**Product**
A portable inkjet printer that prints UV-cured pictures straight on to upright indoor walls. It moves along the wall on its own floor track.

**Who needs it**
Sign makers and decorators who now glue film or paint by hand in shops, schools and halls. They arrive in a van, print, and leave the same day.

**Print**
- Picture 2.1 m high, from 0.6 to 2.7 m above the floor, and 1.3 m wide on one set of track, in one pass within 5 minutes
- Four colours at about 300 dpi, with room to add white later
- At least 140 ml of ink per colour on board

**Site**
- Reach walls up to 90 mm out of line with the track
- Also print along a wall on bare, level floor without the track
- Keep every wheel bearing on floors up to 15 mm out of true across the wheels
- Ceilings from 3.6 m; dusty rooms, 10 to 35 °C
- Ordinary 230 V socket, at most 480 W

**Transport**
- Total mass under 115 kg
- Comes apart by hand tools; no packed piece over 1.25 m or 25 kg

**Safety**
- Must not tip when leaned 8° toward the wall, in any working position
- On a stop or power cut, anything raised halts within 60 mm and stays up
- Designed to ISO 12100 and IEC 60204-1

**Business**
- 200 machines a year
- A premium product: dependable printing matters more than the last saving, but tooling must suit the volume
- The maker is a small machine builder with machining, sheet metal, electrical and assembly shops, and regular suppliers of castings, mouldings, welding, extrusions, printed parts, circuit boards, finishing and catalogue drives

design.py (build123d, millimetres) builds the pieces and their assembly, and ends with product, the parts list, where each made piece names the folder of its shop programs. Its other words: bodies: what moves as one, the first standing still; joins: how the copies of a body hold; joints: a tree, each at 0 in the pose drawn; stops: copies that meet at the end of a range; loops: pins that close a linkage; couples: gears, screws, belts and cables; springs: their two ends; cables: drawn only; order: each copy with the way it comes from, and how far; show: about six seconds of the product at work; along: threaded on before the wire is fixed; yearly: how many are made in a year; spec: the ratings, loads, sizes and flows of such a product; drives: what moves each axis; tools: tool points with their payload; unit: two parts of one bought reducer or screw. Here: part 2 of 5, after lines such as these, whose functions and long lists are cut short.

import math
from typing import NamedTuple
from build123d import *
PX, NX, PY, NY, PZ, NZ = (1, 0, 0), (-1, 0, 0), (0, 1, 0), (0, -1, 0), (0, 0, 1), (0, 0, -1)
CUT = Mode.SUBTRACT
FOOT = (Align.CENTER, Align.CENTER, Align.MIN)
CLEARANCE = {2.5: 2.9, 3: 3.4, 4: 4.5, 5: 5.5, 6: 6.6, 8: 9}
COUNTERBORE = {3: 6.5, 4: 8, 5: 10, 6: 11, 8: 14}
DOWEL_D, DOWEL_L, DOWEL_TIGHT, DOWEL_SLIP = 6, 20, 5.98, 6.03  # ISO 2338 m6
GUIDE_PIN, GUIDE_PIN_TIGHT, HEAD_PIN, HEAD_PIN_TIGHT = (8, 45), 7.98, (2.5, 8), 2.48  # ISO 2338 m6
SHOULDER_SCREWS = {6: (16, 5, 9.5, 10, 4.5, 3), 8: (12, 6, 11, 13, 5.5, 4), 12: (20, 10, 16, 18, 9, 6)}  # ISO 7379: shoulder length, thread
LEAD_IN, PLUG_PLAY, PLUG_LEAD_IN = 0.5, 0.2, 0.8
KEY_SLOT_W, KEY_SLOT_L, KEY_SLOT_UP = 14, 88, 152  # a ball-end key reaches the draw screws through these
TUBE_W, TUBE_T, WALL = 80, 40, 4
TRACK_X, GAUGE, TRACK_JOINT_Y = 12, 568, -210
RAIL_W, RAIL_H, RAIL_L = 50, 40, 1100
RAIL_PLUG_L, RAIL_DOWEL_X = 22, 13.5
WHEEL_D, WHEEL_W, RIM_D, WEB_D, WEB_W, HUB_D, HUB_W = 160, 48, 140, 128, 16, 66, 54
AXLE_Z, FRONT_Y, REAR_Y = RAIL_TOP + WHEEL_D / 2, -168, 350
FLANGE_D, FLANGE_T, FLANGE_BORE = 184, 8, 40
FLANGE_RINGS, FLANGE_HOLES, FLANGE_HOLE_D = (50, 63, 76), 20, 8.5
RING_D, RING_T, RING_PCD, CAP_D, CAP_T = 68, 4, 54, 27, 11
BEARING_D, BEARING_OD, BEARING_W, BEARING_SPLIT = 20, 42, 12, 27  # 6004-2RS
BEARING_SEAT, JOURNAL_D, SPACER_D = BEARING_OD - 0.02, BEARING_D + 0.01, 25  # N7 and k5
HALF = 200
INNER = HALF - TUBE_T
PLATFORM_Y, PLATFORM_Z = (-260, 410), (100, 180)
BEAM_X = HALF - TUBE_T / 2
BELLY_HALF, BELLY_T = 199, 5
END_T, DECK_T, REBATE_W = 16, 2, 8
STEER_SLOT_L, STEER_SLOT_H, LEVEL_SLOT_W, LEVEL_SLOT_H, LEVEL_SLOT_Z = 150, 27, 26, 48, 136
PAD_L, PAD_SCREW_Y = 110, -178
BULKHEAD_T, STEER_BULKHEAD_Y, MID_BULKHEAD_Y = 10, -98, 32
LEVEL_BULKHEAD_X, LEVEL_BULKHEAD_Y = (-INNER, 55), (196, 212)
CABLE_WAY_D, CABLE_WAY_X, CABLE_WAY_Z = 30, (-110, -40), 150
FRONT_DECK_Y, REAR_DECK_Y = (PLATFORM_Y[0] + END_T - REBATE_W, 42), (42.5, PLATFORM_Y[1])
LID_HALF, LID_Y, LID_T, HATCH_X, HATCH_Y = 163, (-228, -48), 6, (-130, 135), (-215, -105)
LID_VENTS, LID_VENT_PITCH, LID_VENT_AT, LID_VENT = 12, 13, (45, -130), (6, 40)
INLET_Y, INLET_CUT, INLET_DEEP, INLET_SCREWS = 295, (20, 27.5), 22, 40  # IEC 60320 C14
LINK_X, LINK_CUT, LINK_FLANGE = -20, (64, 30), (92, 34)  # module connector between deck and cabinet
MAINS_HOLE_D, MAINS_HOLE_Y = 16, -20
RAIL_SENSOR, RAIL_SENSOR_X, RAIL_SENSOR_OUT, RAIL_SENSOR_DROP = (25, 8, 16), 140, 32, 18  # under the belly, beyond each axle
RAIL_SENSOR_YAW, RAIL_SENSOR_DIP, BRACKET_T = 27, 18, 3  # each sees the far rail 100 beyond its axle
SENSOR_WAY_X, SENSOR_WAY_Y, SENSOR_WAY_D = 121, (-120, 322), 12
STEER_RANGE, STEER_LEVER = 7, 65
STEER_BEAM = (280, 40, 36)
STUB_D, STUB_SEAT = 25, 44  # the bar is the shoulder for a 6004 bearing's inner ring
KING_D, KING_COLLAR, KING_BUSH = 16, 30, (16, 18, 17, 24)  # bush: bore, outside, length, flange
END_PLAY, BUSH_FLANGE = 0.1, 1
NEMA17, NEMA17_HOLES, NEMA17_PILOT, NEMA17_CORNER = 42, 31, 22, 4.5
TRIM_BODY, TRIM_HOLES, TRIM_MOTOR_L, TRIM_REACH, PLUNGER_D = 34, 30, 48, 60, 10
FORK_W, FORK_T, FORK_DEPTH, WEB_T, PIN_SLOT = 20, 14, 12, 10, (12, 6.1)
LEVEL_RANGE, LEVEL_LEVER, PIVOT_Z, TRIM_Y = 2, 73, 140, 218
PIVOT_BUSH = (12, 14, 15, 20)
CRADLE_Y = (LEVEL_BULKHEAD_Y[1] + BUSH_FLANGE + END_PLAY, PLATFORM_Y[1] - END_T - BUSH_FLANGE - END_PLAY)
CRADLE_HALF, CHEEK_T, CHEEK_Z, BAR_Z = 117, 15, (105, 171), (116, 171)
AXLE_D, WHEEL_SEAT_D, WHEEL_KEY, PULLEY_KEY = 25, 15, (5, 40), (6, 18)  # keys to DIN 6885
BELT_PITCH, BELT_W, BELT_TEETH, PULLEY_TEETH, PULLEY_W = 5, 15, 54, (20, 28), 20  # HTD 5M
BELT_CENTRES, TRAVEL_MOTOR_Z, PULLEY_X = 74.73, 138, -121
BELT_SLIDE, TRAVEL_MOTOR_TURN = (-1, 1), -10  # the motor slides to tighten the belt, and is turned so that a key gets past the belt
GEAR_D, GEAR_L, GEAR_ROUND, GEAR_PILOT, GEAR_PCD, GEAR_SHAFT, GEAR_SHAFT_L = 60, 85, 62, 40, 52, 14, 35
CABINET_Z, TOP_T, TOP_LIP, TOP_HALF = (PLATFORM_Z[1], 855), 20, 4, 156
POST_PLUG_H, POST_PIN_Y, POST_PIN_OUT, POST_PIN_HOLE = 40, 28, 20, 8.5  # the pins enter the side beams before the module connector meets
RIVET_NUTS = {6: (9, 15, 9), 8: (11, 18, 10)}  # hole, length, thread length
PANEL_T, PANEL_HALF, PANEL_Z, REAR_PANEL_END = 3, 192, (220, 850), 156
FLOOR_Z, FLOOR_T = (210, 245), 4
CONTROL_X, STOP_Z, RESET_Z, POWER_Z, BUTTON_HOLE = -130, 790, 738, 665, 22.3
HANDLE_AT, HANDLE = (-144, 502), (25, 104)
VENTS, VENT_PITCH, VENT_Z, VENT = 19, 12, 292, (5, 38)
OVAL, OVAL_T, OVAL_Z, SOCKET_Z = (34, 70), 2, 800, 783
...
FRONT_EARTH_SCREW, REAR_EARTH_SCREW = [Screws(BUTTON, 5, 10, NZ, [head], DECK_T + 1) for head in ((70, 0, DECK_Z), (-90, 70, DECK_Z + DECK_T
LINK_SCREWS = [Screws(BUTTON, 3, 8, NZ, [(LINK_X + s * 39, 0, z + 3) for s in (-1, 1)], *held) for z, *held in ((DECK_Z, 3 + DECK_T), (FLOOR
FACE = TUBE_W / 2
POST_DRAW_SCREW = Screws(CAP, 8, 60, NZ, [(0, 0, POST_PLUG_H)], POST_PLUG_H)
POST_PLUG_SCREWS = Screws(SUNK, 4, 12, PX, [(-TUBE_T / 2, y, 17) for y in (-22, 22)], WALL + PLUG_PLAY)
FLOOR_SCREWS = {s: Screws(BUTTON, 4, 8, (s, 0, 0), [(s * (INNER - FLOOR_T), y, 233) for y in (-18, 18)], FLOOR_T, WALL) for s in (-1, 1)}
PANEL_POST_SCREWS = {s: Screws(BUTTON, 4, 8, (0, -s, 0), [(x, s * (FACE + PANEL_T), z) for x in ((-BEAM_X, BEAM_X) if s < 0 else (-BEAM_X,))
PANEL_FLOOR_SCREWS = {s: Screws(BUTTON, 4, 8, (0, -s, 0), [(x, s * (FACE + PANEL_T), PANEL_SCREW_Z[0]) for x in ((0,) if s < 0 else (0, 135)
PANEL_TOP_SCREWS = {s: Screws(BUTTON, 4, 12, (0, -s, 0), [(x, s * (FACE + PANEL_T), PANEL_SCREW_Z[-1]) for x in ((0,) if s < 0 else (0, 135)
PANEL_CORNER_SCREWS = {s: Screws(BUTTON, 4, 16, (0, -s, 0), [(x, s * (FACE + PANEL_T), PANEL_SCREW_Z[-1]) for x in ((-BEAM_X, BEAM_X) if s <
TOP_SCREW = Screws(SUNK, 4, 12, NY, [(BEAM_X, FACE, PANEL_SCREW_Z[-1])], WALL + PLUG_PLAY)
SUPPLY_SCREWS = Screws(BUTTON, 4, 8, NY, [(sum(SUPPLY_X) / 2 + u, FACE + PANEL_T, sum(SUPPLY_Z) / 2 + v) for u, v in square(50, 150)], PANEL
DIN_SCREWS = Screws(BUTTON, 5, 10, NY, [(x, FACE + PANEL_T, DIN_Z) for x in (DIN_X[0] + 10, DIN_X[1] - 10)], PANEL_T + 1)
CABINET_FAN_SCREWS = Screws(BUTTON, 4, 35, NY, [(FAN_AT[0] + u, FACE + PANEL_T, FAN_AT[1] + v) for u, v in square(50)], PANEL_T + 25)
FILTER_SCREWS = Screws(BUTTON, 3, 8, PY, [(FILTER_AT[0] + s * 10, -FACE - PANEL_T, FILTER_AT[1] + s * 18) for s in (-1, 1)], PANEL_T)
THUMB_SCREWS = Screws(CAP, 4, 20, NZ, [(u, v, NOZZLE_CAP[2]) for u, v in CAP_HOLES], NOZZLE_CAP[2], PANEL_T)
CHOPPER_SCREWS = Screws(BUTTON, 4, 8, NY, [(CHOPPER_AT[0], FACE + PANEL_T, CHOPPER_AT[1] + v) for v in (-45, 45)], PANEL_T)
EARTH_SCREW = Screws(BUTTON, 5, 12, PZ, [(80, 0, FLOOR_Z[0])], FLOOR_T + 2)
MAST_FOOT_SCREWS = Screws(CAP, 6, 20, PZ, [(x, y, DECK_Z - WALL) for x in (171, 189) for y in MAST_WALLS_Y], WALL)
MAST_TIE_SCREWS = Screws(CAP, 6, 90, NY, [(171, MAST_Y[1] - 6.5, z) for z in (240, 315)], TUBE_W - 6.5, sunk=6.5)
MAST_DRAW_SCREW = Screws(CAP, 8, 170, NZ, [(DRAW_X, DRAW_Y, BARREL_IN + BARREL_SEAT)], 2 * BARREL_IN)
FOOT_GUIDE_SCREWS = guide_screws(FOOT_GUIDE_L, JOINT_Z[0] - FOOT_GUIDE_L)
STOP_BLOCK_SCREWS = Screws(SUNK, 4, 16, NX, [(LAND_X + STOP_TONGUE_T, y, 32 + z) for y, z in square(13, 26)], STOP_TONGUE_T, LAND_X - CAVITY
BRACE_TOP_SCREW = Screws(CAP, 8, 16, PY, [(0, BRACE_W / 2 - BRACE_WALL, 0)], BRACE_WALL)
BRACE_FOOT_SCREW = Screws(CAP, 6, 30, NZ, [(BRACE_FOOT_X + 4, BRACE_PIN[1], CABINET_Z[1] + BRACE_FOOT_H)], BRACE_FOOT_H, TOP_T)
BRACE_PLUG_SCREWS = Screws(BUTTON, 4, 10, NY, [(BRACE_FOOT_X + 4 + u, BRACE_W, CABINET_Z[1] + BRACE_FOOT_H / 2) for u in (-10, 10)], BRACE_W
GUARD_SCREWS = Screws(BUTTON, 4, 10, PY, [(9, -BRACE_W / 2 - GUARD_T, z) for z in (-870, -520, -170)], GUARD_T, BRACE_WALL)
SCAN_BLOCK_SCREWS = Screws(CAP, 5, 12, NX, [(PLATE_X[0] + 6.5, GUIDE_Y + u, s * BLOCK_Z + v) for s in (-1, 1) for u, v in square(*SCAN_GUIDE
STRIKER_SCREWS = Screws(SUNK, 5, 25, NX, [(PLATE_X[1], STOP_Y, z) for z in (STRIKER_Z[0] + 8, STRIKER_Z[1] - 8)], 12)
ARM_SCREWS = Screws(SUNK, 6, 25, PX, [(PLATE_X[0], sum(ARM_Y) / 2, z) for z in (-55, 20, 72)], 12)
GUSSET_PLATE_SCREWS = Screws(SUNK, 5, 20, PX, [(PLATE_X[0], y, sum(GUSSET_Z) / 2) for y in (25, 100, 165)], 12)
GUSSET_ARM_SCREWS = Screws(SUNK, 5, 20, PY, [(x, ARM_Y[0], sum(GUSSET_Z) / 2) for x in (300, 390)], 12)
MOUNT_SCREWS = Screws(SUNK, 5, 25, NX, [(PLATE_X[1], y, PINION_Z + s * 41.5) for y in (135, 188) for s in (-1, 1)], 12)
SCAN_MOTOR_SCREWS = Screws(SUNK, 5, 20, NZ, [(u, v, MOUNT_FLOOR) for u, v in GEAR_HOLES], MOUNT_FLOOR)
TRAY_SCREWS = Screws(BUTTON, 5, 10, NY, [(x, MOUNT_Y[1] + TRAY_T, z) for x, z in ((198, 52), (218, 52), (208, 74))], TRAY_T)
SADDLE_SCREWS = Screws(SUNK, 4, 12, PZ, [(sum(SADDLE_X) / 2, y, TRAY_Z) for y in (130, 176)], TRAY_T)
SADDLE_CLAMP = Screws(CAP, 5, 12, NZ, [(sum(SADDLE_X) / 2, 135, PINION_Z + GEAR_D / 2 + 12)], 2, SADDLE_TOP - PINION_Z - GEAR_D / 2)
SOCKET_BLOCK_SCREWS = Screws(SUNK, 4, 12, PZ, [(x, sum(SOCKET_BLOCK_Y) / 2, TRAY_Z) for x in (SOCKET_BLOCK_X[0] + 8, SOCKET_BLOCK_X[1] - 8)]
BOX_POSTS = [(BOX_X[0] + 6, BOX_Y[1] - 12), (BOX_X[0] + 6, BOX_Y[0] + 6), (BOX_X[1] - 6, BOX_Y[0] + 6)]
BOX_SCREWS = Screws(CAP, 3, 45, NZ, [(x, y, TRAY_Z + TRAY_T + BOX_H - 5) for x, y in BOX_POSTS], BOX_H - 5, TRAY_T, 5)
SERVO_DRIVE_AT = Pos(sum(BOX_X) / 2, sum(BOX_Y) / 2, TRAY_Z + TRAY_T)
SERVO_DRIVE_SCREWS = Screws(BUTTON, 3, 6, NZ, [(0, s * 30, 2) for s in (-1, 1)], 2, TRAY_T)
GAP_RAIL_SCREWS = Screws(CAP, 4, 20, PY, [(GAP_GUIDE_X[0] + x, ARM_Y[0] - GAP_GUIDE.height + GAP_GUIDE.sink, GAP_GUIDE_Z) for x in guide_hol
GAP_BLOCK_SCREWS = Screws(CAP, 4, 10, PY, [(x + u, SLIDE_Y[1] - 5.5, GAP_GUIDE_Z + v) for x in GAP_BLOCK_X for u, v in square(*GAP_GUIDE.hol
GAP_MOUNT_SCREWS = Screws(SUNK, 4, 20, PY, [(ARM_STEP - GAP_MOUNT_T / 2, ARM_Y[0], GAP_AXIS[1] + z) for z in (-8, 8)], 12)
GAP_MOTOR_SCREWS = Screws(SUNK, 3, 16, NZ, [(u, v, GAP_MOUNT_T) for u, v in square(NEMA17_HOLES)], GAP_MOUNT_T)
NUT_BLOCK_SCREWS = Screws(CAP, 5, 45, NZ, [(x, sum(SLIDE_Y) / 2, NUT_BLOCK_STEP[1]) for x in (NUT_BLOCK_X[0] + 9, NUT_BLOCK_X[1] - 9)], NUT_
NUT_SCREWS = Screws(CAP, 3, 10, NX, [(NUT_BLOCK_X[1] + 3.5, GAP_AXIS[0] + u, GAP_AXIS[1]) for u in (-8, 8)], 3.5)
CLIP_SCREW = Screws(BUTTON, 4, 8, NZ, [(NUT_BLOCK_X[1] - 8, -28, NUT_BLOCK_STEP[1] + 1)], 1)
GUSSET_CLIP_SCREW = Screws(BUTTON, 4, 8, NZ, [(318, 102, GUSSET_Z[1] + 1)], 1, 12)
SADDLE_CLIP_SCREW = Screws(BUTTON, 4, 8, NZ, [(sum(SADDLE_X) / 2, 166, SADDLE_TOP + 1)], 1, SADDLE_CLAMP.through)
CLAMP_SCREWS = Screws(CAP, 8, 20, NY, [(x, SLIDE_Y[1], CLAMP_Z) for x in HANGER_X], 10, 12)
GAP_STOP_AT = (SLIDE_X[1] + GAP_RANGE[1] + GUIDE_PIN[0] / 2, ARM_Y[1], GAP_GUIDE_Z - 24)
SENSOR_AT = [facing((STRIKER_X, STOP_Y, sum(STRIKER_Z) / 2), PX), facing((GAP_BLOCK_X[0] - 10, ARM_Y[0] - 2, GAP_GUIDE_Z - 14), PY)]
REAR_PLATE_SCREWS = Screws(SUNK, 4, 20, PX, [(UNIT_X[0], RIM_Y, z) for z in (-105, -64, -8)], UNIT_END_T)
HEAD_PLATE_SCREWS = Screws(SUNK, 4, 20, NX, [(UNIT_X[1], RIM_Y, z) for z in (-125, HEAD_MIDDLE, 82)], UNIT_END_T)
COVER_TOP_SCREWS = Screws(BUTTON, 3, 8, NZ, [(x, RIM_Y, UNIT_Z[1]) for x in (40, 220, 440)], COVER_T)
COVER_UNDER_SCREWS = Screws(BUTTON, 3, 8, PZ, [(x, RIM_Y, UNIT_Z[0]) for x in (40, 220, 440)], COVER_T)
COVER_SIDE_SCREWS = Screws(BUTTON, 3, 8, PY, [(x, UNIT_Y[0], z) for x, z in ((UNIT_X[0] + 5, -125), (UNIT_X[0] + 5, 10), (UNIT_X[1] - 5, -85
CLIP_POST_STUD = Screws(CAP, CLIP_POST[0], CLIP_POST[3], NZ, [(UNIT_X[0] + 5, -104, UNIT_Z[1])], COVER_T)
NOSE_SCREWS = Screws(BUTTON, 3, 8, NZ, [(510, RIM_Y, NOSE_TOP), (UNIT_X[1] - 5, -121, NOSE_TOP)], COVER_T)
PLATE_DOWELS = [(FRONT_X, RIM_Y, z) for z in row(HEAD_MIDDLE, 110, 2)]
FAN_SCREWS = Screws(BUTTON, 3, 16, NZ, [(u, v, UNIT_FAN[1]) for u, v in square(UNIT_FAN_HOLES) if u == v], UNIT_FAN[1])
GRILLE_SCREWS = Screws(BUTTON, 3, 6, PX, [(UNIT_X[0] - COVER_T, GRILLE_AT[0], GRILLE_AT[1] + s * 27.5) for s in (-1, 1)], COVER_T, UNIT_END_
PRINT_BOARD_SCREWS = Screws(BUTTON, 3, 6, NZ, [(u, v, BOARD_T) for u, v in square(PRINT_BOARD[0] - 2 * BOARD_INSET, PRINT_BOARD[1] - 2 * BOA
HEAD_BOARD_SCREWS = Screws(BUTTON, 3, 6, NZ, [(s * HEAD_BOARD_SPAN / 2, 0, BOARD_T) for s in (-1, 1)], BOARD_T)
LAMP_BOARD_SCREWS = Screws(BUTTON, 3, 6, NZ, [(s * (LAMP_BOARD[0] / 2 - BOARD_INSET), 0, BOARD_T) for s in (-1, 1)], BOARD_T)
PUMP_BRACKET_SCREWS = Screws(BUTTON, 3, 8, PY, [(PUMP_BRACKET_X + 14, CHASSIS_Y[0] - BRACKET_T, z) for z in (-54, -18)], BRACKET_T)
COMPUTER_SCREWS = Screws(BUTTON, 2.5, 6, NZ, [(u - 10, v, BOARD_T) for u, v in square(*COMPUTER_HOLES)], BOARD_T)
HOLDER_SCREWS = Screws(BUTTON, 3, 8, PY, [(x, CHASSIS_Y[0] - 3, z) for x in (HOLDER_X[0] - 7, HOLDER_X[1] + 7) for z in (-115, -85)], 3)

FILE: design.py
def track_plug(bore, dowel):
    with BuildPart() as plug:
        play = 2 * (WALL + PLUG_PLAY)
        plate(PY, (0, RAIL_PLUG_L), about(0, RAIL_W - play), about(0, RAIL_H - play), 2)
        chamfer(plug.faces().sort_by(Axis.Y)[-1].edges(), PLUG_LEAD_IN)
        bores([(0, 0, 0)], PY, bore, RAIL_PLUG_L)
        seats([(s * RAIL_DOWEL_X, 0, 0) for s in (-1, 1)], PY, dowel, RAIL_PLUG_L)
        tap(PLUG_SCREWS)
    return plug.part


def make_tapped_plug():
    return track_plug(RAIL_DRAW_SCREW.d, DOWEL_TIGHT)


def make_draw_plug():
    return track_plug(CLEARANCE[RAIL_DRAW_SCREW.d], DOWEL_SLIP)


# ---------------------------------------------------------------- platform frame


def side_beam(side):
    """What both side beams share: the tube, the slots for the two axles, and the screw holes."""
    x = about(side * BEAM_X, TUBE_T)
    block(x, PLATFORM_Y, PLATFORM_Z)
    block(about(side * BEAM_X, TUBE_T - 2 * WALL), PLATFORM_Y, (PLATFORM_Z[0] + WALL, DECK_Z - WALL), CUT)
    pads(PX, x, [(FRONT_Y, AXLE_Z)], (STEER_SLOT_L, STEER_SLOT_H), 6, CUT)
    slots(PX, x, [(REAR_Y, LEVEL_SLOT_Z)], (LEVEL_SLOT_W, LEVEL_SLOT_H))
    seats([POST_AT[side].position], NZ, RIVET_NUTS[POST_DRAW_SCREW.d][0], WALL)
    seats([(side * BEAM_X, s * POST_PIN_Y, DECK_Z) for s in (-1, 1)], NZ, POST_PIN_HOLE, WALL)
    clear(PAD_SCREWS)
    clear(BEAM_PLUG_SCREW, BEAM_PLUG_AT)
    tap(BEAM_SCREWS)
    tap(DECK_BEAM_SCREWS)


def make_near_beam():
    with BuildPart() as beam:
        side_beam(-1)
        pads(PZ, (DECK_Z - WALL, DECK_Z), [(-BEAM_X, INLET_Y)], INLET_CUT, 3, CUT)
        tap(INLET_MOUNT)
        tap(MAINS_CLIP_SCREW)
        bores([(-INNER, MAINS_HOLE_Y, PIVOT_Z)], NX, MAINS_HOLE_D, WALL)
    return beam.part


def mast_foot_access():
    bores([(x, y, UNDER) for x, y, _ in MAST_FOOT_SCREWS.heads], PZ, 12, BELLY_T + WALL)


def make_far_beam():
    with BuildPart() as beam:
        side_beam(1)
        clear(MAST_FOOT_SCREWS)
        mast_foot_access()
    return beam.part


def make_beam_plug():
    with BuildPart() as plug:
        play = 2 * (WALL + PLUG_PLAY)
        plate(PY, about(0, END_T), about(0, TUBE_T - play), about(0, TUBE_W - play), 1)
        chamfer(plug.faces().sort_by(Axis.Y)[-1].edges(), PLUG_LEAD_IN)
        tap(BEAM_PLUG_SCREW)
    return plug.part


def make_slide_pad():
    """Carries the platform on a stub axle, which slides under it in steering."""
    with BuildPart() as pad:
        block(about(0, TUBE_T - 2 * WALL - 1), about(FRONT_Y, PAD_L), (AXLE_Z + STUB_D / 2, DECK_Z - WALL))
        tap(PAD_SCREWS, [Pos(BEAM_X, 0, 0)])
    return pad.part


def make_belly_plate():
    with BuildPart() as belly:
        plate(PZ, (UNDER, PLATFORM_Z[0]), (-BELLY_HALF, BELLY_HALF), PLATFORM_Y, 3)
        for screws, frames in ((BEAM_SCREWS, HERE), (BEAM_PLUG_SCREW, BEAM_PLUG_AT), (END_SCREWS, HERE), (BULKHEAD_SCREWS, BULKHEAD_AT), (LEVEL_BULKHEAD_SCREWS, HERE), (KING_SCREW, HERE), (LEVEL_TRIM_SCREWS, TRIM_AT[1:])):
            clear(screws, frames)
        tap(DRIVE_SCREWS, DRIVE_AT[:3])
        tap(TILT_SENSOR_SCREWS, [TILT_SENSOR_AT])
        tap(SENSOR_BRACKET_SCREWS, SENSOR_BRACKET_AT)
        bores([(SENSOR_WAY_X, y, UNDER) for y in SENSOR_WAY_Y], PZ, LEAD_HOLE_D, BELLY_T)
        mast_foot_access()
    return belly.part


def make_sensor_bracket():
    """Hangs under the belly plate, and aims a rail sensor along its x."""
    with BuildPart() as bracket:
        channel(PX, about(0, 30), (-26, -RAIL_SENSOR[1] / 2), (0, -RAIL_SENSOR_DROP - 10), BRACKET_T, (0, 1))
        clear(SENSOR_BRACKET_SCREWS)
        tap(RAIL_SENSOR_SCREWS, [ON_BRACKET])
    return bracket.part


def make_front_plate():
    with BuildPart() as front:
        y = (PLATFORM_Y[0], PLATFORM_Y[0] + END_T)
        block((-INNER, INNER), y, PLATFORM_Z)
        block((-INNER, INNER), (FRONT_DECK_Y[0], y[1]), (DECK_Z - DECK_T, DECK_Z), CUT)
        tap(END_SCREWS)
        tap(FRONT_DECK_SCREWS)
    return front.part


def make_rear_plate():
    with BuildPart() as rear:
        block((-INNER, INNER), (PLATFORM_Y[1] - END_T, PLATFORM_Y[1]), PLATFORM_Z)
        seats([(TRACK_X, PLATFORM_Y[1] - END_T, PIVOT_Z)], PY, PIVOT_BUSH[1], END_T)
        tap(END_SCREWS)
        tap(DECK_PLATE_SCREWS)
    return rear.part


def make_bulkhead():
    """Two alike; the front one carries the steering actuator."""
    with BuildPart() as bulkhead:
        home = BULKHEAD_AT[0].inverse()
        block((-INNER, INNER), (0, BULKHEAD_T), (PLATFORM_Z[0], DECK_Z - DECK_T))
        bores([(x, 0, CABLE_WAY_Z) for x in CABLE_WAY_X], PY, CABLE_WAY_D, BULKHEAD_T)
        bores([(SENSOR_WAY_X, 0, AXLE_Z)], PY, SENSOR_WAY_D, BULKHEAD_T)
        clear(STEER_TRIM_SCREWS, [home * TRIM_AT[0]])
        tap(BULKHEAD_SCREWS)
        tap(LID_SCREWS, [home])
        tap(FRONT_DECK_SCREWS, [BULKHEAD_AT[1].inverse()])
    return bulkhead.part


def make_pivot_bulkhead():
    with BuildPart() as bulkhead:
        block(LEVEL_BULKHEAD_X, LEVEL_BULKHEAD_Y, PLATFORM_Z)
        seats([(TRACK_X, LEVEL_BULKHEAD_Y[1], PIVOT_Z)], NY, PIVOT_BUSH[1], END_T)
        bores([(CABLE_WAY_X[1], LEVEL_BULKHEAD_Y[0], CABLE_WAY_Z)], PY, CABLE_WAY_D, END_T)
        tap(LEVEL_BULKHEAD_SCREWS)
        tap(DECK_PLATE_SCREWS)
    return bulkhead.part


def make_front_deck():
    with BuildPart() as deck:
        z = (DECK_Z - DECK_T, DECK_Z)
        plate(PZ, z, (0.3 - INNER, INNER - 0.3), (FRONT_DECK_Y[0] + 0.3, FRONT_DECK_Y[1]), 1)
        plate(PZ, z, HATCH_X, HATCH_Y, 10, CUT)
        pads(PZ, z, [(LINK_X, 0)], LINK_CUT, 2, CUT)
        for screws in (FRONT_DECK_SCREWS, LID_SCREWS, LINK_SCREWS[0], FRONT_EARTH_SCREW):
            clear(screws)
    return deck.part


def make_deck_lid():
    with BuildPart() as lid:
        z = (DECK_Z, DECK_Z + LID_T)
        plate(PZ, z, (-LID_HALF, LID_HALF), LID_Y, 4)
        slots(PZ, z, [(x, LID_VENT_AT[1]) for x in row(LID_VENT_AT[0], LID_VENT_PITCH, LID_VENTS)], LID_VENT)
        clear(LID_SCREWS)
    return lid.part


def make_rear_deck():
    with BuildPart() as deck:
        z, (y0, y1), notch = (DECK_Z, DECK_Z + DECK_T), REAR_DECK_Y, (MAST_X[0] - 1, MAST_Y[1] + 1)
        profile(PZ, z, [(-HALF, y0, 2), (notch[0], y0, 2), (*notch, 1), (HALF, notch[1], 2), (HALF, y1, 2), (-HALF, y1, 2)])
        pads(PZ, z, [(-BEAM_X, INLET_Y)], INLET_CUT, 3, CUT)
        for screws in (DECK_BEAM_SCREWS, MAINS_CLIP_SCREW, DECK_PLATE_SCREWS, INLET_MOUNT, REAR_EARTH_SCREW):
            clear(screws)
    return deck.part


# ---------------------------------------------------------------- steered axle


def make_steering_beam():
    """About the king pin. A slotted web takes the actuator's fork."""
    length, width, height = STEER_BEAM
    with BuildPart() as beam:
        plate(PZ, about(0, height), about(0, length), about(0, width), 3)
        pin_y = STEER_BULKHEAD_Y - TRIM_REACH - FRONT_Y
        for s in (-1, 1):
            plate(PZ, (s * WEB_T / 2, s * height / 2), about(STEER_LEVER, 24), (pin_y - 13, width), 6, CUT)
            seats([(s * length / 2, 0, 0)], (-s, 0, 0), BEARING_D, STUB_SEAT + 2)
            seats([(0, 0, s * height / 2)], (0, 0, -s), KING_BUSH[1], height)
        slots(PZ, about(0, WEB_T), [(STEER_LEVER, pin_y)], PIN_SLOT)
    return beam.part


def make_stub_axle():
    """In its wheel's frame: bearing seat outside, pressed seat in the steering beam inside."""
    root, seat, end, c = (STEER_BEAM[0] - GAUGE) / 2, JOURNAL_D / 2, HUB_W / 2 - 0.2, LEAD_IN
    with BuildPart() as stub:
        turned([(0, root - STUB_SEAT), (seat + 0.02 - c, root - STUB_SEAT), (seat + 0.02, root - STUB_SEAT + c), (seat + 0.02, root), (STUB_D / 2, root),
                (STUB_D / 2, -HUB_W / 2), (seat, -HUB_W / 2), (seat, end - c), (seat - c, end), (0, end)])
        tap(CAP_SCREW._replace(grip=CAP_T + 0.2), [Pos(0, 0, HUB_W / 2)])
    return stub.part


KING_SHOULDER = AXLE_Z - STEER_BEAM[2] / 2 - BUSH_FLANGE - END_PLAY
KING_TOP = AXLE_Z + STEER_BEAM[2] / 2 + BUSH_FLANGE + END_PLAY


def make_king_pin():
    with BuildPart() as pin:
        r, c = KING_D / 2 - 0.02, LEAD_IN
        turned([(0, PLATFORM_Z[0]), (KING_COLLAR / 2, PLATFORM_Z[0]), (KING_COLLAR / 2, KING_SHOULDER), (r, KING_SHOULDER), (r, KING_TOP - c), (r - c, KING_TOP), (0, KING_TOP)])
        tap(KING_SCREW, [Pos(-TRACK_X, -FRONT_Y, 0)])
        tap(CAP_SCREW, [Pos(0, 0, KING_TOP)])
    return pin.part


def make_axle_cap():
    with BuildPart() as cap:
        turned([(0, 0), (CAP_D / 2, 0), (CAP_D / 2, CAP_T - 1), (CAP_D / 2 - 1, CAP_T), (0, CAP_T)])
        clear(CAP_SCREW)
    return cap.part


def make_bearing_spacer():
    with BuildPart() as spacer:
        half = HUB_W / 2 - BEARING_W
        rods([(0, 0, -half)], PZ, SPACER_D, 2 * half)
        bores([(0, 0, -half)], PZ, BEARING_D + 0.25, 2 * half)
    return spacer.part


def make_guide_flange():
    """Screwed to the outside of a front wheel; it reaches down beside the rail."""
    with BuildPart() as flange:
        z = HUB_W / 2
        rods([(0, 0, z)], PZ, FLANGE_D, FLANGE_T)
        bores([(0, 0, z)], PZ, FLANGE_BORE, FLANGE_T)
        bores([(u, v, z) for k, r in enumerate(FLANGE_RINGS) for u, v in circle(2 * r, FLANGE_HOLES, k * 180 / FLANGE_HOLES)], PZ, FLANGE_HOLE_D, FLANGE_T)
        clear(FLANGE_SCREWS)
    return flange.part


def make_flange_ring():
    with BuildPart() as ring:
        z = HUB_W / 2 + FLANGE_T
        rods([(0, 0, z)], PZ, RING_D, RING_T)
        bores([(0, 0, z)], PZ, FLANGE_BORE, RING_T)
        clear(FLANGE_SCREWS)
    return ring.part


# ---------------------------------------------------------------- driven axle and its cradle


def cheek(side):
    face = TRACK_X + side * CRADLE_HALF
    plate(PX, (face, face + side * CHEEK_T), CRADLE_Y, CHEEK_Z, 4)
    seats([(face, REAR_Y, AXLE_Z)], (side, 0, 0), BEARING_SEAT, BEARING_W)
    bores([(face, REAR_Y, AXLE_Z)], (side, 0, 0), BEARING_OD - 6, CHEEK_T)
    clear(CHEEK_SCREWS[side])


def make_motor_cheek():
    """The gearbox's pilot and screws lie in slots."""
    screws, inner, slide = TRAVEL_MOTOR_SCREWS, TRACK_X - CRADLE_HALF, BELT_SLIDE[1] - BELT_SLIDE[0]
    axis, heads = [TRAVEL_MOTOR_AT], screws.places([TRAVEL_CASE_AT])
    with BuildPart() as part:
        cheek(-1)
        for places, width, depths in ((axis, GEAR_PILOT + 0.2, (0, 4)), (axis, 24, (0, CHEEK_T)), (heads, CLEARANCE[screws.d], (0, CHEEK_T)), (heads, COUNTERBORE[screws.d], (screws.grip, CHEEK_T))):
            slots(PX, [inner - depth for depth in depths], [(p.position.Y + sum(BELT_SLIDE) / 2, p.position.Z) for p in places], (width + slide, width))
    return part.part


def make_far_cheek():
    with BuildPart() as part:
        cheek(1)
    return part.part


def cradle_bar(y):
    block(about(TRACK_X, 2 * CRADLE_HALF), about(y, WEB_T), BAR_Z)
    bores([(TRACK_X, y - WEB_T / 2, PIVOT_Z)], PY, 10, WEB_T)  # M10 of the shoulder screw
    for screws in CHEEK_SCREWS.values():
        tap(screws)


def make_lever_bar():
    """The cradle's front bar bridges the levelling actuator, whose fork works in its slot."""
    with BuildPart() as bar:
        cradle_bar(BAR_Y[0])
        y, x, pin_z = about(BAR_Y[0], WEB_T), TRACK_X + LEVEL_LEVER, PLATFORM_Z[0] + TRIM_REACH
        plate(PY, y, about(x, NEMA17 + 8), (BAR_Z[0] - 10, pin_z - 10), 6, CUT)
        slots(PY, y, [(x, pin_z)], PIN_SLOT)
        bores([(CABLE_WAY_X[1], y[0], CABLE_WAY_Z)], PY, CABLE_WAY_D - 6, WEB_T)
    return bar.part


def make_cradle_bar():
    with BuildPart() as bar:
        cradle_bar(BAR_Y[1])
    return bar.part


AXLE_END = GAUGE / 2 + HUB_W / 2 - 0.2
PULLEY_SEAT = TRACK_X - PULLEY_X + PULLEY_W / 2

KEYWAYS = [(-GAUGE / 2, WHEEL_SEAT_D, WHEEL_KEY), (GAUGE / 2, WHEEL_SEAT_D, WHEEL_KEY), (PULLEY_SEAT, BEARING_D, PULLEY_KEY)]
AXLE_AT = facing((TRACK_X, REAR_Y, AXLE_Z), NX, PZ)


def make_drive_axle():
    """Along its own z, the pulley toward +z, the keyways toward +x."""
    shoulder, slip, c = GAUGE / 2 - HUB_W / 2, BEARING_D / 2 - 0.015, LEAD_IN
    half = [(AXLE_D / 2, CRADLE_HALF), (JOURNAL_D / 2, CRADLE_HALF), (JOURNAL_D / 2, CRADLE_HALF + BEARING_W), (slip, CRADLE_HALF + BEARING_W + 1), (slip, shoulder - c), (slip - c, shoulder),
            (WHEEL_SEAT_D / 2 - 0.01, shoulder), (WHEEL_SEAT_D / 2 - 0.01, AXLE_END - c), (WHEEL_SEAT_D / 2 - c, AXLE_END), (0, AXLE_END)]
    with BuildPart() as axle:
        turned([(r, -z) for r, z in half[::-1]] + half)
        for z, d, (width, length) in KEYWAYS:
            slots(PX, (d / 2 - 0.6 * width, d), [(0, z)], (width, length))
        tap(WHEEL_SCREW, [Pos(0, 0, GAUGE / 2), FLIP * Pos(0, 0, GAUGE / 2)])
    return axle.part


# ---------------------------------------------------------------- cabinet


def post(side):
    x, z = about(side * BEAM_X, TUBE_T), (DECK_Z, CABINET_Z[1] - TOP_LIP)
    block(x, about(0, TUBE_W), z)
    block(about(side * BEAM_X, TUBE_T - 2 * WALL), about(0, TUBE_W - 2 * WALL), z, CUT)
    slots(PX, (side * HALF, side * (HALF - WALL)), [(0, DECK_Z + KEY_SLOT_UP)], (KEY_SLOT_W, KEY_SLOT_L))
    clear(POST_PLUG_SCREWS, [POST_AT[side]])
    tap(FLOOR_SCREWS[side])
    for s in (-1, 1):
        tap(PANEL_POST_SCREWS[s])
        clear(PANEL_CORNER_SCREWS[s])


def make_near_post():
    with BuildPart() as part:
        post(-1)
        bores([(-HALF, 0, SOCKET_Z)], PX, SOCKET_THREAD, WALL)  # M20 x 1.5
        bores([(-INNER, 0, SOCKET_Z)], NX, MAINS_HOLE_D, WALL)
    return part.part


def make_far_post():
    with BuildPart() as part:
        post(1)
        clear(TOP_SCREW)
        seats([(x, FACE, z) for x, _, z in MAST_TIE_SCREWS.heads], NY, RIVET_NUTS[MAST_TIE_SCREWS.d][0], WALL)
    return part.part


def make_post_plug():
    """Fills a post's foot, so that the draw screw clamps solid metal on to the side beam."""
    with BuildPart() as plug:
        play = 2 * (WALL + PLUG_PLAY)
        pads(PZ, (0, POST_PLUG_H), [(0, 0)], (TUBE_T - play, TUBE_W - play), 2)
        chamfer(plug.faces().sort_by(Axis.Z)[-1].edges(), PLUG_LEAD_IN)
        seats([(0, s * POST_PIN_Y, 0) for s in (-1, 1)], PZ, GUIDE_PIN_TIGHT, GUIDE_PIN[1] - POST_PIN_OUT + 1)
        clear(POST_DRAW_SCREW)
        tap(POST_PLUG_SCREWS)
    return plug.part


def make_cabinet_top():
    """Its two spigots enter the posts, and the guard stands in its groove."""
    with BuildPart() as top:
        z, play = (CABINET_Z[1] - TOP_T, CABINET_Z[1]), 2 * (WALL + PLUG_PLAY)
        block((-HALF, HALF), about(0, TUBE_W), (z[1] - TOP_LIP, z[1]))
        block((-TOP_HALF + 1, TOP_HALF - 1), about(0, TUBE_W), z)
        pads(PZ, z, [(-BEAM_X, 0), (BEAM_X, 0)], (TUBE_T - play, TUBE_W - play), 2)
        chamfer([edge for edge in top.edges().group_by(Axis.Z)[0] if abs(edge.center().X) > INNER], PLUG_LEAD_IN)
        slots(PZ, (z[1] - GUARD_GROOVE_DEPTH, z[1]), [(sum(GUARD_TONGUE) / 2, -GUARD_T / 2)], (GUARD_TONGUE[1] - GUARD_TONGUE[0] + 12, GUARD_T + 0.6))
        for screws in (*PANEL_TOP_SCREWS.values(), *PANEL_CORNER_SCREWS.values(), TOP_SCREW, BRACE_FOOT_SCREW):
            tap(screws)
    return top.part


def channel(way, span, u, v, t, ends=(1, 1)):
    """A folded section: a floor at v[0] between u, legs up to v[1] at the ends named, inside radius t."""
    (u0, u1), (v0, v1) = u, v
    up = math.copysign(t, v1 - v0)
    left = [(u0 + t, v0 + up, t), (u0 + t, v1), (u0, v1), (u0, v0, 2 * t)] if ends[0] else [(u0, v0 + up), (u0, v0)]
    right = [(u1, v0, 2 * t), (u1, v1), (u1 - t, v1), (u1 - t, v0 + up, t)] if ends[1] else [(u1, v0), (u1, v0 + up)]
    profile(way, span, left + right)


def make_cabinet_floor():
    with BuildPart() as floor:
        channel(PX, (12 - INNER, INNER - 12), about(0, TUBE_W), FLOOR_Z, FLOOR_T)
        channel(PY, about(0, TUBE_W - 22), (-INNER, INNER), FLOOR_Z, FLOOR_T)
        pads(PZ, FLOOR_Z, [(LINK_X, 0)], LINK_CUT, 2, CUT)
        for s in (-1, 1):
            clear(FLOOR_SCREWS[s])
            tap(PANEL_FLOOR_SCREWS[s])
        tap(LINK_SCREWS[1])
        clear(EARTH_SCREW)
    return floor.part


def panel(side, end):
    y = (side * FACE, side * (FACE + PANEL_T))
    plate(PY, y, (-PANEL_HALF, end), PANEL_Z, 3)
    for screws in (PANEL_POST_SCREWS, PANEL_FLOOR_SCREWS, PANEL_TOP_SCREWS, PANEL_CORNER_SCREWS):
        clear(screws[side])
    return y


def make_front_panel():
    with BuildPart() as part:
        y = panel(-1, PANEL_HALF)
        slots(PY, y, [(x, VENT_Z) for x in row(0, VENT_PITCH, VENTS)], VENT)
        slots(PY, y, [HANDLE_AT], HANDLE)
        bores([(CONTROL_X, y[0], z) for z in (STOP_Z, RESET_Z, POWER_Z)], NY, BUTTON_HOLE, PANEL_T)
        clear(FILTER_SCREWS)
    return part.part


def make_rear_panel():
    with BuildPart() as part:
        y = panel(1, REAR_PANEL_END)
        slots(PY, y, [(x, FAN_AT[1]) for x in row(FAN_AT[0], 9, 6)], VENT)
        for screws in (SUPPLY_SCREWS, CHOPPER_SCREWS, DIN_SCREWS, CABINET_FAN_SCREWS):
            clear(screws)
        tap(THUMB_SCREWS, [NOZZLE_CAP_AT])
    return part.part


def make_handle_cup():
    """Closes the carrying slot from inside."""
    with BuildPart() as cup:
        wall, deep = 3, 32
        pads(PY, (-FACE, deep - FACE), [HANDLE_AT], (HANDLE[0] + 2 * wall, HANDLE[1] + 2 * wall), HANDLE[0])
        slots(PY, (-FACE, deep - FACE - wall), [HANDLE_AT], HANDLE)
    return cup.part


def make_socket_plate():
    with BuildPart() as oval:
        pads(PX, (-HALF - OVAL_T, -HALF), [(0, OVAL_Z)], OVAL, OVAL[0])
        bores([(-HALF, 0, SOCKET_Z)], NX, SOCKET_THREAD + 0.5, OVAL_T)
    return oval.part


# ---------------------------------------------------------------- mast


def cross_dowel(hole):
    """Lies loose across a tube; the draw screw passes it along x. A driver in its slot turns it until the keeper screw enters."""
    half, r, c = TUBE_W / 2 - 0.2, BARREL_D / 2, LEAD_IN
    turned([(0, -half), (r - c, -half), (r, c - half), (r, half - c), (r - c, half), (0, half)])
    bores([(-r, 0, 0)], PX, hole, BARREL_D)
    block((BARREL_SEAT, r), (-r, r), (-9, 9), CUT)
    bores([(0, r, KEEPER_Y - DRAW_Y)], NY, *KEEPER_HOLE)
    slots(PZ, (half - DRIVER_SLOT[1], half), [(0, 0)], (BARREL_D - 5, DRIVER_SLOT[0]))


def make_tapped_dowel():
    with BuildPart() as dowel:
        cross_dowel(MAST_DRAW_SCREW.d)
        with Locations(facing((BARREL_SEAT, 0, 0), NX)):
            Cone(MAST_DRAW_SCREW.d / 2 + THREAD_LEAD_IN, MAST_DRAW_SCREW.d / 2, THREAD_LEAD_IN, align=FOOT, mode=CUT)
    return dowel.part


def make_draw_dowel():
    with BuildPart() as dowel:
        cross_dowel(CLEARANCE[MAST_DRAW_SCREW.d])
    return dowel.part


def mast_profile(z, face):
    """The extrusion, with its wall side at x = face."""
    profile(PZ, z, [(MAST_X[0], MAST_Y[0], 1), (face, MAST_Y[0]), (face, MAST_Y[1]), (MAST_X[0], MAST_Y[1], 1)])
    for y in CAVITIES_Y:
        plate(PZ, z, CAVITY_X, y, 1.5, CUT)


def cross_dowel_bore(z):
    bores([(DRAW_X, MAST_Y[0], z)], PY, BARREL_HOLE, TUBE_W)
    clear(keeper_screw(z))
    tap(keeper_screw(z))


def mast_tube(z):
    """The seats of rail and rack are milled, and leave a land between them; with the dowel holes and the cross dowel's bore of the upper end."""
    mast_profile(z, MAST_X[1])
    block((MAST_X[1], LAND_X), LAND_Y, z)
    seats([(x, y, z[1]) for x, y in MAST_DOWELS], NZ, DOWEL_TIGHT, DOWEL_L / 2 + 1)
    cross_dowel_bore(z[1] - BARREL_IN)


def mast_section(length):
    mast_tube((0, length))
    seats([(x, y, 0) for x, y in MAST_DOWELS], PZ, DOWEL_SLIP, DOWEL_L / 2 + 1)
    cross_dowel_bore(BARREL_IN)
    slots(PX, (MAST_X[0], CAVITY_X[0]), [(DRAW_Y, KEY_SLOT_UP + 10)], (KEY_SLOT_W, KEY_SLOT_L))
    bores([(BRACE_PIN[0], MAST_Y[0], SPARE_HOLE_UP)], PY, BRACE_TOP_SCREW.d, MAST_WALL)  # takes the brace extension
    tap(guide_screws(length))
    tap(rack_screws(length))
    tap(STOP_BLOCK_SCREWS, [Pos(0, 0, length - JOINT_Z[-1] - TOP_SECTION_L) * STOP_AT[1]])  # any section may be the top one


def make_mast_section():
    with BuildPart() as section:
        mast_section(SECTION_L)
        bores([(BRACE_PIN[0], MAST_Y[0], SECTION_L - BRACE_HOLE_IN)], PY, BRACE_TOP_SCREW.d, MAST_WALL)
    return section.part


def make_mast_extension():
    with BuildPart() as section:
        mast_section(TOP_SECTION_L)
    return section.part


def make_mast_foot():
    with BuildPart() as foot:
        mast_tube((DECK_Z, JOINT_Z[0]))
        tap(MAST_FOOT_SCREWS)
        clear(MAST_TIE_SCREWS)
        tap(FOOT_GUIDE_SCREWS)
        tap(STOP_BLOCK_SCREWS, STOP_AT[:1])
    return foot.part


def make_stop_block():
    """Its eye holds a shock absorber. The scan sensor sees its tongue 35 before the striker meets the absorber, at either end of any mast."""
    with BuildPart() as stop:
        block((LAND_X, LAND_X + STOP_TONGUE_T), about(0, STOP_W), (STOP_EYE[0], STOP_TONGUE))
        block((LAND_X, STOP_X + STOP_W / 2), about(0, STOP_W), STOP_EYE)
        bores([(STOP_X, 0, STOP_EYE[0])], PZ, ABSORBER_D, STOP_EYE[1] - STOP_EYE[0])  # M14 x 1.5
        clear(STOP_BLOCK_SCREWS)
    return stop.part


def make_brace():
    """Hangs from its top screw along -z; the foot is mitred to stand on the cabinet."""
    half, slope, upright = BRACE_W / 2, math.tan(math.radians(BRACE_ANGLE)), [BRACE_AT.inverse()]
    with BuildPart() as brace:
        profile(PY, (-half, half), [(-half, -BRACE_L - half * slope), (half, -BRACE_L + half * slope), (half, 0), (-half, 0)])
        rods([(0, -half, 0)], PY, BRACE_W, BRACE_W)
        block(about(0, BRACE_W - 2 * BRACE_WALL), about(0, BRACE_W - 2 * BRACE_WALL), (-BRACE_L - half, half), CUT)
        clear(BRACE_TOP_SCREW._replace(sunk=BRACE_W - BRACE_WALL))
        slots(PX, (-half, BRACE_WALL - half), [(0, BRACE_SLOT_UP - BRACE_L)], BRACE_SLOT)
        bores([(-half, 0, BRACE_HOLE_UP - BRACE_L)], PX, 9, BRACE_WALL)
        clear(BRACE_PLUG_SCREWS, upright)
        tap(GUARD_SCREWS)
    return brace.part


def make_brace_foot():
    with BuildPart() as foot:
        inside, angle = BRACE_W - 2 * (BRACE_WALL + PLUG_PLAY), math.radians(BRACE_ANGLE)
        (x0, x1), lean, z = about(BRACE_FOOT_X, inside / math.cos(angle)), BRACE_FOOT_H * math.tan(angle), CABINET_Z[1]
        profile(PY, about(BRACE_PIN[1], inside), [(x0, z, 1), (x1, z, 1), (x1 + lean, z + BRACE_FOOT_H, 1), (x0 + lean, z + BRACE_FOOT_H, 1)])
        clear(BRACE_FOOT_SCREW)
        tap(BRACE_PLUG_SCREWS)
    return foot.part


def make_guard():
    """Keeps hands out of the shear between the print unit and the brace. It is screwed to the brace, and its tongue stands in the cabinet's top."""
    low, tip, toe, (x0, x1) = CABINET_Z[1] + 2, CABINET_Z[1] - GUARD_GROOVE_DEPTH + 1, BRACE_FOOT_X - 4, GUARD_TONGUE
    with BuildPart() as guard:
        with BuildSketch(across(PY, -GUARD_T)) as outline:
            with BuildLine():
                Polyline(GUARD_TOP, (GUARD_TOP[0] - 12, GUARD_TOP[1]), (toe, low), (x0, low), (x0, tip), (x1, tip), (x1, low), (GUARD_EDGE_X, low), (GUARD_EDGE_X, GUARD_KNEE_Z))
                TangentArc((GUARD_EDGE_X, GUARD_KNEE_Z), GUARD_TOP, tangent=(0, 1))
            make_face()
            fillet([v for v in outline.vertices() if abs(v.Y - low) < 0.01 and toe + 1 < v.X < GUARD_EDGE_X - 1], 4)
            with Locations(GUARD_WINDOW_AT):
                RectangleRounded(*GUARD_WINDOW, 10, mode=CUT)
        extrude(amount=GUARD_T, dir=PY)
        clear(GUARD_SCREWS, [BRACE_AT])
    return guard.part


# ---------------------------------------------------------------- carriage


def make_carriage_plate():
    (y0, y1), (z0, z1), (waist_y, waist_z) = PLATE_Y, PLATE_Z, PLATE_WAIST
    with BuildPart() as part:
        profile(PX, PLATE_X, [(y0, z0, 20), (waist_y, z0, 12), (waist_y, waist_z, 10), (y1, waist_z, 10), (y1, z1 - 22, 10), (waist_y, z1, 10), (y0, z1, 10)])
        for screws in (SCAN_BLOCK_SCREWS, STRIKER_SCREWS, ARM_SCREWS, GUSSET_PLATE_SCREWS, MOUNT_SCREWS):
            clear(screws)
        tap(DRIVE_SCREWS._replace(through=12), [GAP_DRIVE_AT])
        bores([(PLATE_X[0], STOP_Y, sum(STRIKER_Z) / 2)], PX, 8, 12)  # M8 x 1
    return part.part


def make_striker():
    """Takes the end stops' blow into the carriage plate, and shields the scan sensor."""
    with BuildPart() as striker:
        plate(PX, (STRIKER_X, PLATE_X[0]), about(STOP_Y, STOP_W), STRIKER_Z, 1)
        bores([SENSOR_AT[0].position], PX, CLEARANCE[8], PLATE_X[0] - STRIKER_X)
        tap(STRIKER_SCREWS)
    return striker.part


def make_gearbox_mount():
    """Holds the scan gearbox, and hoods the pinion on three sides."""
    with BuildPart() as mount:
        plate(PX, MOUNT_X, MOUNT_Y, about(PINION_Z, 2 * MOUNT_HALF), 3)
        plate(PX, (MOUNT_X[0] + MOUNT_FLOOR, MOUNT_X[1]), (MOUNT_Y[0] - 40, PINION_Y + MOUNT_ROOM), about(PINION_Z, 2 * MOUNT_ROOM), 22, CUT)
        block((MOUNT_X[0] + MOUNT_FLOOR, MOUNT_X[1]), (MOUNT_Y[0], RACK_Y[1] + 3), about(PINION_Z, 2 * MOUNT_HALF), CUT)
        seats([SCAN_MOTOR_AT.position], PX, GEAR_PILOT + 0.05, 4)
        bores([SCAN_MOTOR_AT.position], PX, 24, MOUNT_FLOOR)
        clear(SCAN_MOTOR_SCREWS, [SCAN_MOTOR_AT])
        tap(MOUNT_SCREWS)
        tap(TRAY_SCREWS)
    return mount.part


def make_rear_arm():
    """A folded tray that reaches back under the scan motor and carries its drive."""
    wall, floor = (MOUNT_Y[1], MOUNT_Y[1] + TRAY_T), (TRAY_Z, TRAY_Z + TRAY_T)
    with BuildPart() as arm:
        channel(PX, TRAY_X, (TRAY_Y, wall[1]), (TRAY_Z, TRAY_WALL[-1][1]), TRAY_T, (0, 1))
        profile(PY, wall, [(TRAY_X[0], TRAY_WALL[-1][1]), *[(*c, 5) for c in TRAY_WALL[:-1]], TRAY_WALL[-1]])
        plate(PZ, floor, SOCKET_BLOCK_X, (SOCKET_BLOCK_Y[0], TRAY_Y + 5), 2)
        for screws in (TRAY_SCREWS, SADDLE_SCREWS, SOCKET_BLOCK_SCREWS):
            clear(screws)
        tap(BOX_SCREWS)
        tap(SERVO_DRIVE_SCREWS, [SERVO_DRIVE_AT])
    return arm.part


def make_motor_saddle():
    with BuildPart() as saddle:
        plate(PX, SADDLE_X, SADDLE_Y, (TRAY_Z + TRAY_T, SADDLE_TOP), 5)
        pads(PX, SADDLE_X, [(PINION_Y, PINION_Z + 0.25)], (GEAR_D + 0.5, GEAR_D + 0.5), 5, CUT)
        tap(SADDLE_SCREWS)
        tap(SADDLE_CLAMP)
        tap(SADDLE_CLIP_SCREW)
    return saddle.part


def make_socket_block():
    with BuildPart() as part:
        y, floor = sum(SOCKET_BLOCK_Y) / 2, TRAY_Z + TRAY_T
        plate(PX, SOCKET_BLOCK_X, SOCKET_BLOCK_Y, (floor, floor + BOX_H), 2)
        bores([(SOCKET_BLOCK_X[0], y, COIL_SOCKET_Z)], PX, SOCKET_THREAD, 10)  # M20 x 1.5
        bores([(SOCKET_BLOCK_X[0], y, COIL_SOCKET_Z)], PX, SOCKET_THREAD - 1.5, 25.5)
        bores([(SOCKET_BLOCK_X[0] + 18, SOCKET_BLOCK_Y[1], COIL_SOCKET_Z)], NY, 12, 15)
        bores([(x, SOCKET_BLOCK_Y[0], BLOCK_HOLES_Z) for x in row(sum(SOCKET_BLOCK_X) / 2, BLOCK_HOLES_APART, 2)], PY, *BLOCK_HOLE)
        tap(SOCKET_BLOCK_SCREWS)
    return part.part


BEACON_AT = facing((BOX_X[0], 142, 16), NX, PY)
BEACON = (34, 22)


def make_drive_box():
    """A hood whose cable ways are open to its rim, so that it goes on over the plugged-in leads."""
    floor, front = TRAY_Z + TRAY_T, (BOX_X[1] - BOX_WALL, BOX_X[1])
    with BuildPart() as box:
        plate(PZ, (floor, floor + BOX_H), BOX_X, BOX_Y, 3)
        chamfer(box.faces().sort_by(Axis.Z)[-1].edges(), 1)
        plate(PZ, (floor, floor + BOX_H - BOX_WALL), (BOX_X[0] + BOX_WALL, BOX_X[1] - BOX_WALL), (BOX_Y[0] + BOX_WALL, BOX_Y[1] - BOX_WALL), 2, CUT)
        rods([(x, y, floor) for x, y in BOX_POSTS], PZ, 10, BOX_H - 1)
        clear(BOX_SCREWS)
        plate(PY, (BOX_Y[0], BOX_Y[0] + BOX_WALL), about(SOCKET_BLOCK_X[0] + 18, 14), (floor - 10, COIL_SOCKET_Z + 7), 7, CUT)
        plate(PX, front, about(sum(BOX_Y) / 2, 4 * SERVO_SOCKET_PITCH + 2), (floor - 10, MOTOR_SOCKET_Z + 7), 5, CUT)
        plate(PZ, (MOTOR_SOCKET_Z, floor + BOX_H), (SERVO_SOCKET_X - 5, BOX_X[1] + 10), about(SERVO_SOCKET_Y[-1], 10), 5, CUT)
        rods([(BOX_X[0], *BOX_RING_AT)], NX, BOX_RING[0], BOX_RING[2])
        bores([(BOX_X[0], *BOX_RING_AT)], NX, *BOX_RING[1:])
        pads(PX, (BOX_X[0], BOX_X[0] + BOX_WALL), [(BEACON_AT.position.Y, BEACON_AT.position.Z)], (BEACON[0] - 3.8, BEACON[1] - 3.8), 0, CUT)
    return box.part


def make_gap_arm():
    (x0, x1), (z0, z1) = ARM_X, ARM_Z
    with BuildPart() as arm:
        profile(PY, ARM_Y, [(x0, z0), (x1, z0, 8), (x1, -12, 8), (GUSSET_REACH[0], z1, 20), (ARM_STEP, z1, 4), (ARM_STEP, PLATE_Z[1], 3), (x0, PLATE_Z[1])])
        bores([(SENSOR_AT[1].position.X, ARM_Y[0], SENSOR_AT[1].position.Z)], PY, 8, 12)  # M8 x 1
        seats([(GAP_STOP_AT[0], ARM_Y[0], GAP_STOP_AT[2])], PY, GUIDE_PIN_TIGHT, 12)
        clear(GUSSET_ARM_SCREWS)
        clear(GAP_MOUNT_SCREWS)
        tap(ARM_SCREWS)
        tap(GAP_RAIL_SCREWS)
    return arm.part


def make_gusset():
    x, (reach_x, reach_y) = PLATE_X[1], GUSSET_REACH
    with BuildPart() as gusset:
        profile(PZ, GUSSET_Z, [(x, 0), (reach_x, 0), (reach_x, 18, 5), (x + 18, reach_y, 5), (x, reach_y)])
        profile(PZ, GUSSET_Z, [(x + 22, 22, 9), (reach_x - 42, 22, 9), (x + 22, reach_y - 40, 9)], CUT)
        tap(GUSSET_PLATE_SCREWS)
        tap(GUSSET_ARM_SCREWS)
        tap(GUSSET_CLIP_SCREW)
    return gusset.part


def make_gap_motor_mount():
    with BuildPart() as mount:
        plate(PX, (ARM_STEP - GAP_MOUNT_T, ARM_STEP), about(GAP_AXIS[0], 2 * GAP_AXIS[0]), about(GAP_AXIS[1], 44), 2)
        seats([GAP_MOTOR_AT.position], PX, NEMA17_PILOT + 0.1, 3)
        bores([GAP_MOTOR_AT.position], PX, 12, GAP_MOUNT_T)
        clear(GAP_MOTOR_SCREWS, [GAP_MOTOR_AT])
        tap(GAP_MOUNT_SCREWS)
    return mount.part


def make_gap_slide():
    """The print unit drops into two keyholes and hangs there; its clamp screws lie below the gap arm, where a key reaches them over the whole stroke."""
    with BuildPart() as slide:
        plate(PY, SLIDE_Y, SLIDE_X, SLIDE_Z, 6)
        slots(PY, SLIDE_Y, [(x, HANGER_Z + KEYHOLE_D / 2) for x in HANGER_X], (HANGER_D + 0.1, KEYHOLE_D + HANGER_D))
        bores([(x, SLIDE_Y[0], HANGER_Z + KEYHOLE_D) for x in HANGER_X], PY, KEYHOLE_D, 10)
        clear(GAP_BLOCK_SCREWS)
        clear(CLAMP_SCREWS)
        tap(NUT_BLOCK_SCREWS)
    return slide.part


def make_nut_block():
    (y0, y1), (step_y, step_z) = NUT_BLOCK_Y, NUT_BLOCK_STEP
    with BuildPart() as part:
        profile(PX, NUT_BLOCK_X, [(y0, SLIDE_Z[1]), (step_y, SLIDE_Z[1], 10), (y1, step_z, 10), (y1, NUT_BLOCK_TOP, 4), (step_y, NUT_BLOCK_TOP, 4), (step_y, step_z, 8), (y0, step_z)])
        bores([(NUT_BLOCK_X[0], *GAP_AXIS)], PX, 10.4, NUT_BLOCK_X[1] - NUT_BLOCK_X[0])
        clear(NUT_BLOCK_SCREWS)
        tap(NUT_SCREWS)
        tap(CLIP_SCREW)
    return part.part

# ---------------------------------------------------------------- print unit


def make_chassis():
    """The print unit's spine: a pocketed plate with bosses for the boards, and ribs for the ink holder, the pumps and the slide."""
    x0, x1, (z0, z1), nose_x, nose_z = UNIT_X[0] + UNIT_END_T, FRONT_X, INSIDE_Z, NOSE_X + COVER_T, NOSE_TOP - COVER_T
    low, high = z0 + CHASSIS_RIM, z1 - CHASSIS_RIM
    boards = [(PRINT_BOARD_SCREWS, [PRINT_BOARD_PLACE]), (HEAD_BOARD_SCREWS, HEAD_BOARD_AT), (LAMP_BOARD_SCREWS, LAMP_BOARD_AT), (COMPUTER_SCREWS, [COMPUTER_SEAT])]
    with BuildPart() as chassis:
        profile(PY, CHASSIS_Y, [(x0, z0), (x1, z0), (x1, nose_z), (nose_x, nose_z, 3), (nose_x, z1, 3), (x0, z1)])
        with BuildSketch(across(PY, CHASSIS_Y[0])) as pockets:
            for x in CHASSIS_POCKETS:
                with Locations((sum(x) / 2, (low + high) / 2)):
                    Rectangle(x[1] - x[0], high - low)
            for x, _, z in (place.position for screws, frames in boards for place in screws.places(frames)):
                ear = low - z if z < low + BOSS_D else high - z if z > high - BOSS_D else 0  # a boss near the rim joins it
                with Locations((x, z + ear)):
                    SlotCenterToCenter(2 * abs(ear), BOSS_D, 90, mode=CUT) if ear else Circle(BOSS_D / 2, mode=CUT)
            fillet([v for v in pockets.vertices() if min(abs(v.Y - low), abs(v.Y - high)) < 0.01], CHASSIS_CORNER)
        extrude(amount=CHASSIS_Y[1] - CHASSIS_Y[0] - CHASSIS_FLOOR, dir=PY, mode=CUT)
        slots(PY, CHASSIS_Y, [(499, z) for z in row(LAMP_Z[0] - 1, 11, 2)], (40, 9))  # the lamps' air leaves through these slots
        slots(PY, CHASSIS_Y, [(511, z) for z in row(LAMP_Z[1] - 3, 12, 3)], (28, 9))
        bores([(x, CHASSIS_Y[1], HANGER_Z) for x in HANGER_X], NY, SHOULDER_SCREWS[HANGER_D][1], 12)
        seats(PLATE_DOWELS, NX, DOWEL_TIGHT, DOWEL_L / 2 + 2)
        for screws, frames in boards:
            tap(screws._replace(through=12), frames)
        tap(HOLDER_SCREWS._replace(through=12))
        tap(PUMP_BRACKET_SCREWS._replace(through=12))
        for screws in (CLAMP_SCREWS, REAR_PLATE_SCREWS, HEAD_PLATE_SCREWS, COVER_TOP_SCREWS, COVER_UNDER_SCREWS, NOSE_SCREWS):
            tap(screws)
    return chassis.part


def make_unit_rear_plate():
    with BuildPart() as part:
        x, (z0, z1) = UNIT_X[0], INSIDE_Z
        profile(PX, (x, x + UNIT_END_T), [(INSIDE_Y, z0, 3), (UNIT_Y[1], z0), (UNIT_Y[1], z1), (INSIDE_Y, z1, 3)])
        bores([(x, *GRILLE_AT)], PX, 34, UNIT_END_T)
        bores([(x, *UNIT_SOCKET_AT)], PX, SOCKET_THREAD, UNIT_END_T)  # M20 x 1.5
        bores([(x, *READY_AT)], PX, 16, UNIT_END_T)  # M16 x 1
        bores([(x, FILLER_Y, z) for z in FILLER_Z], PX, 8, UNIT_END_T)
        clear(REAR_PLATE_SCREWS)
        tap(FAN_SCREWS._replace(through=UNIT_END_T), [REAR_FAN_AT])
        tap(GRILLE_SCREWS)
        tap(CLIP_POST_STUD)
        tap(COVER_SIDE_SCREWS)
    return part.part
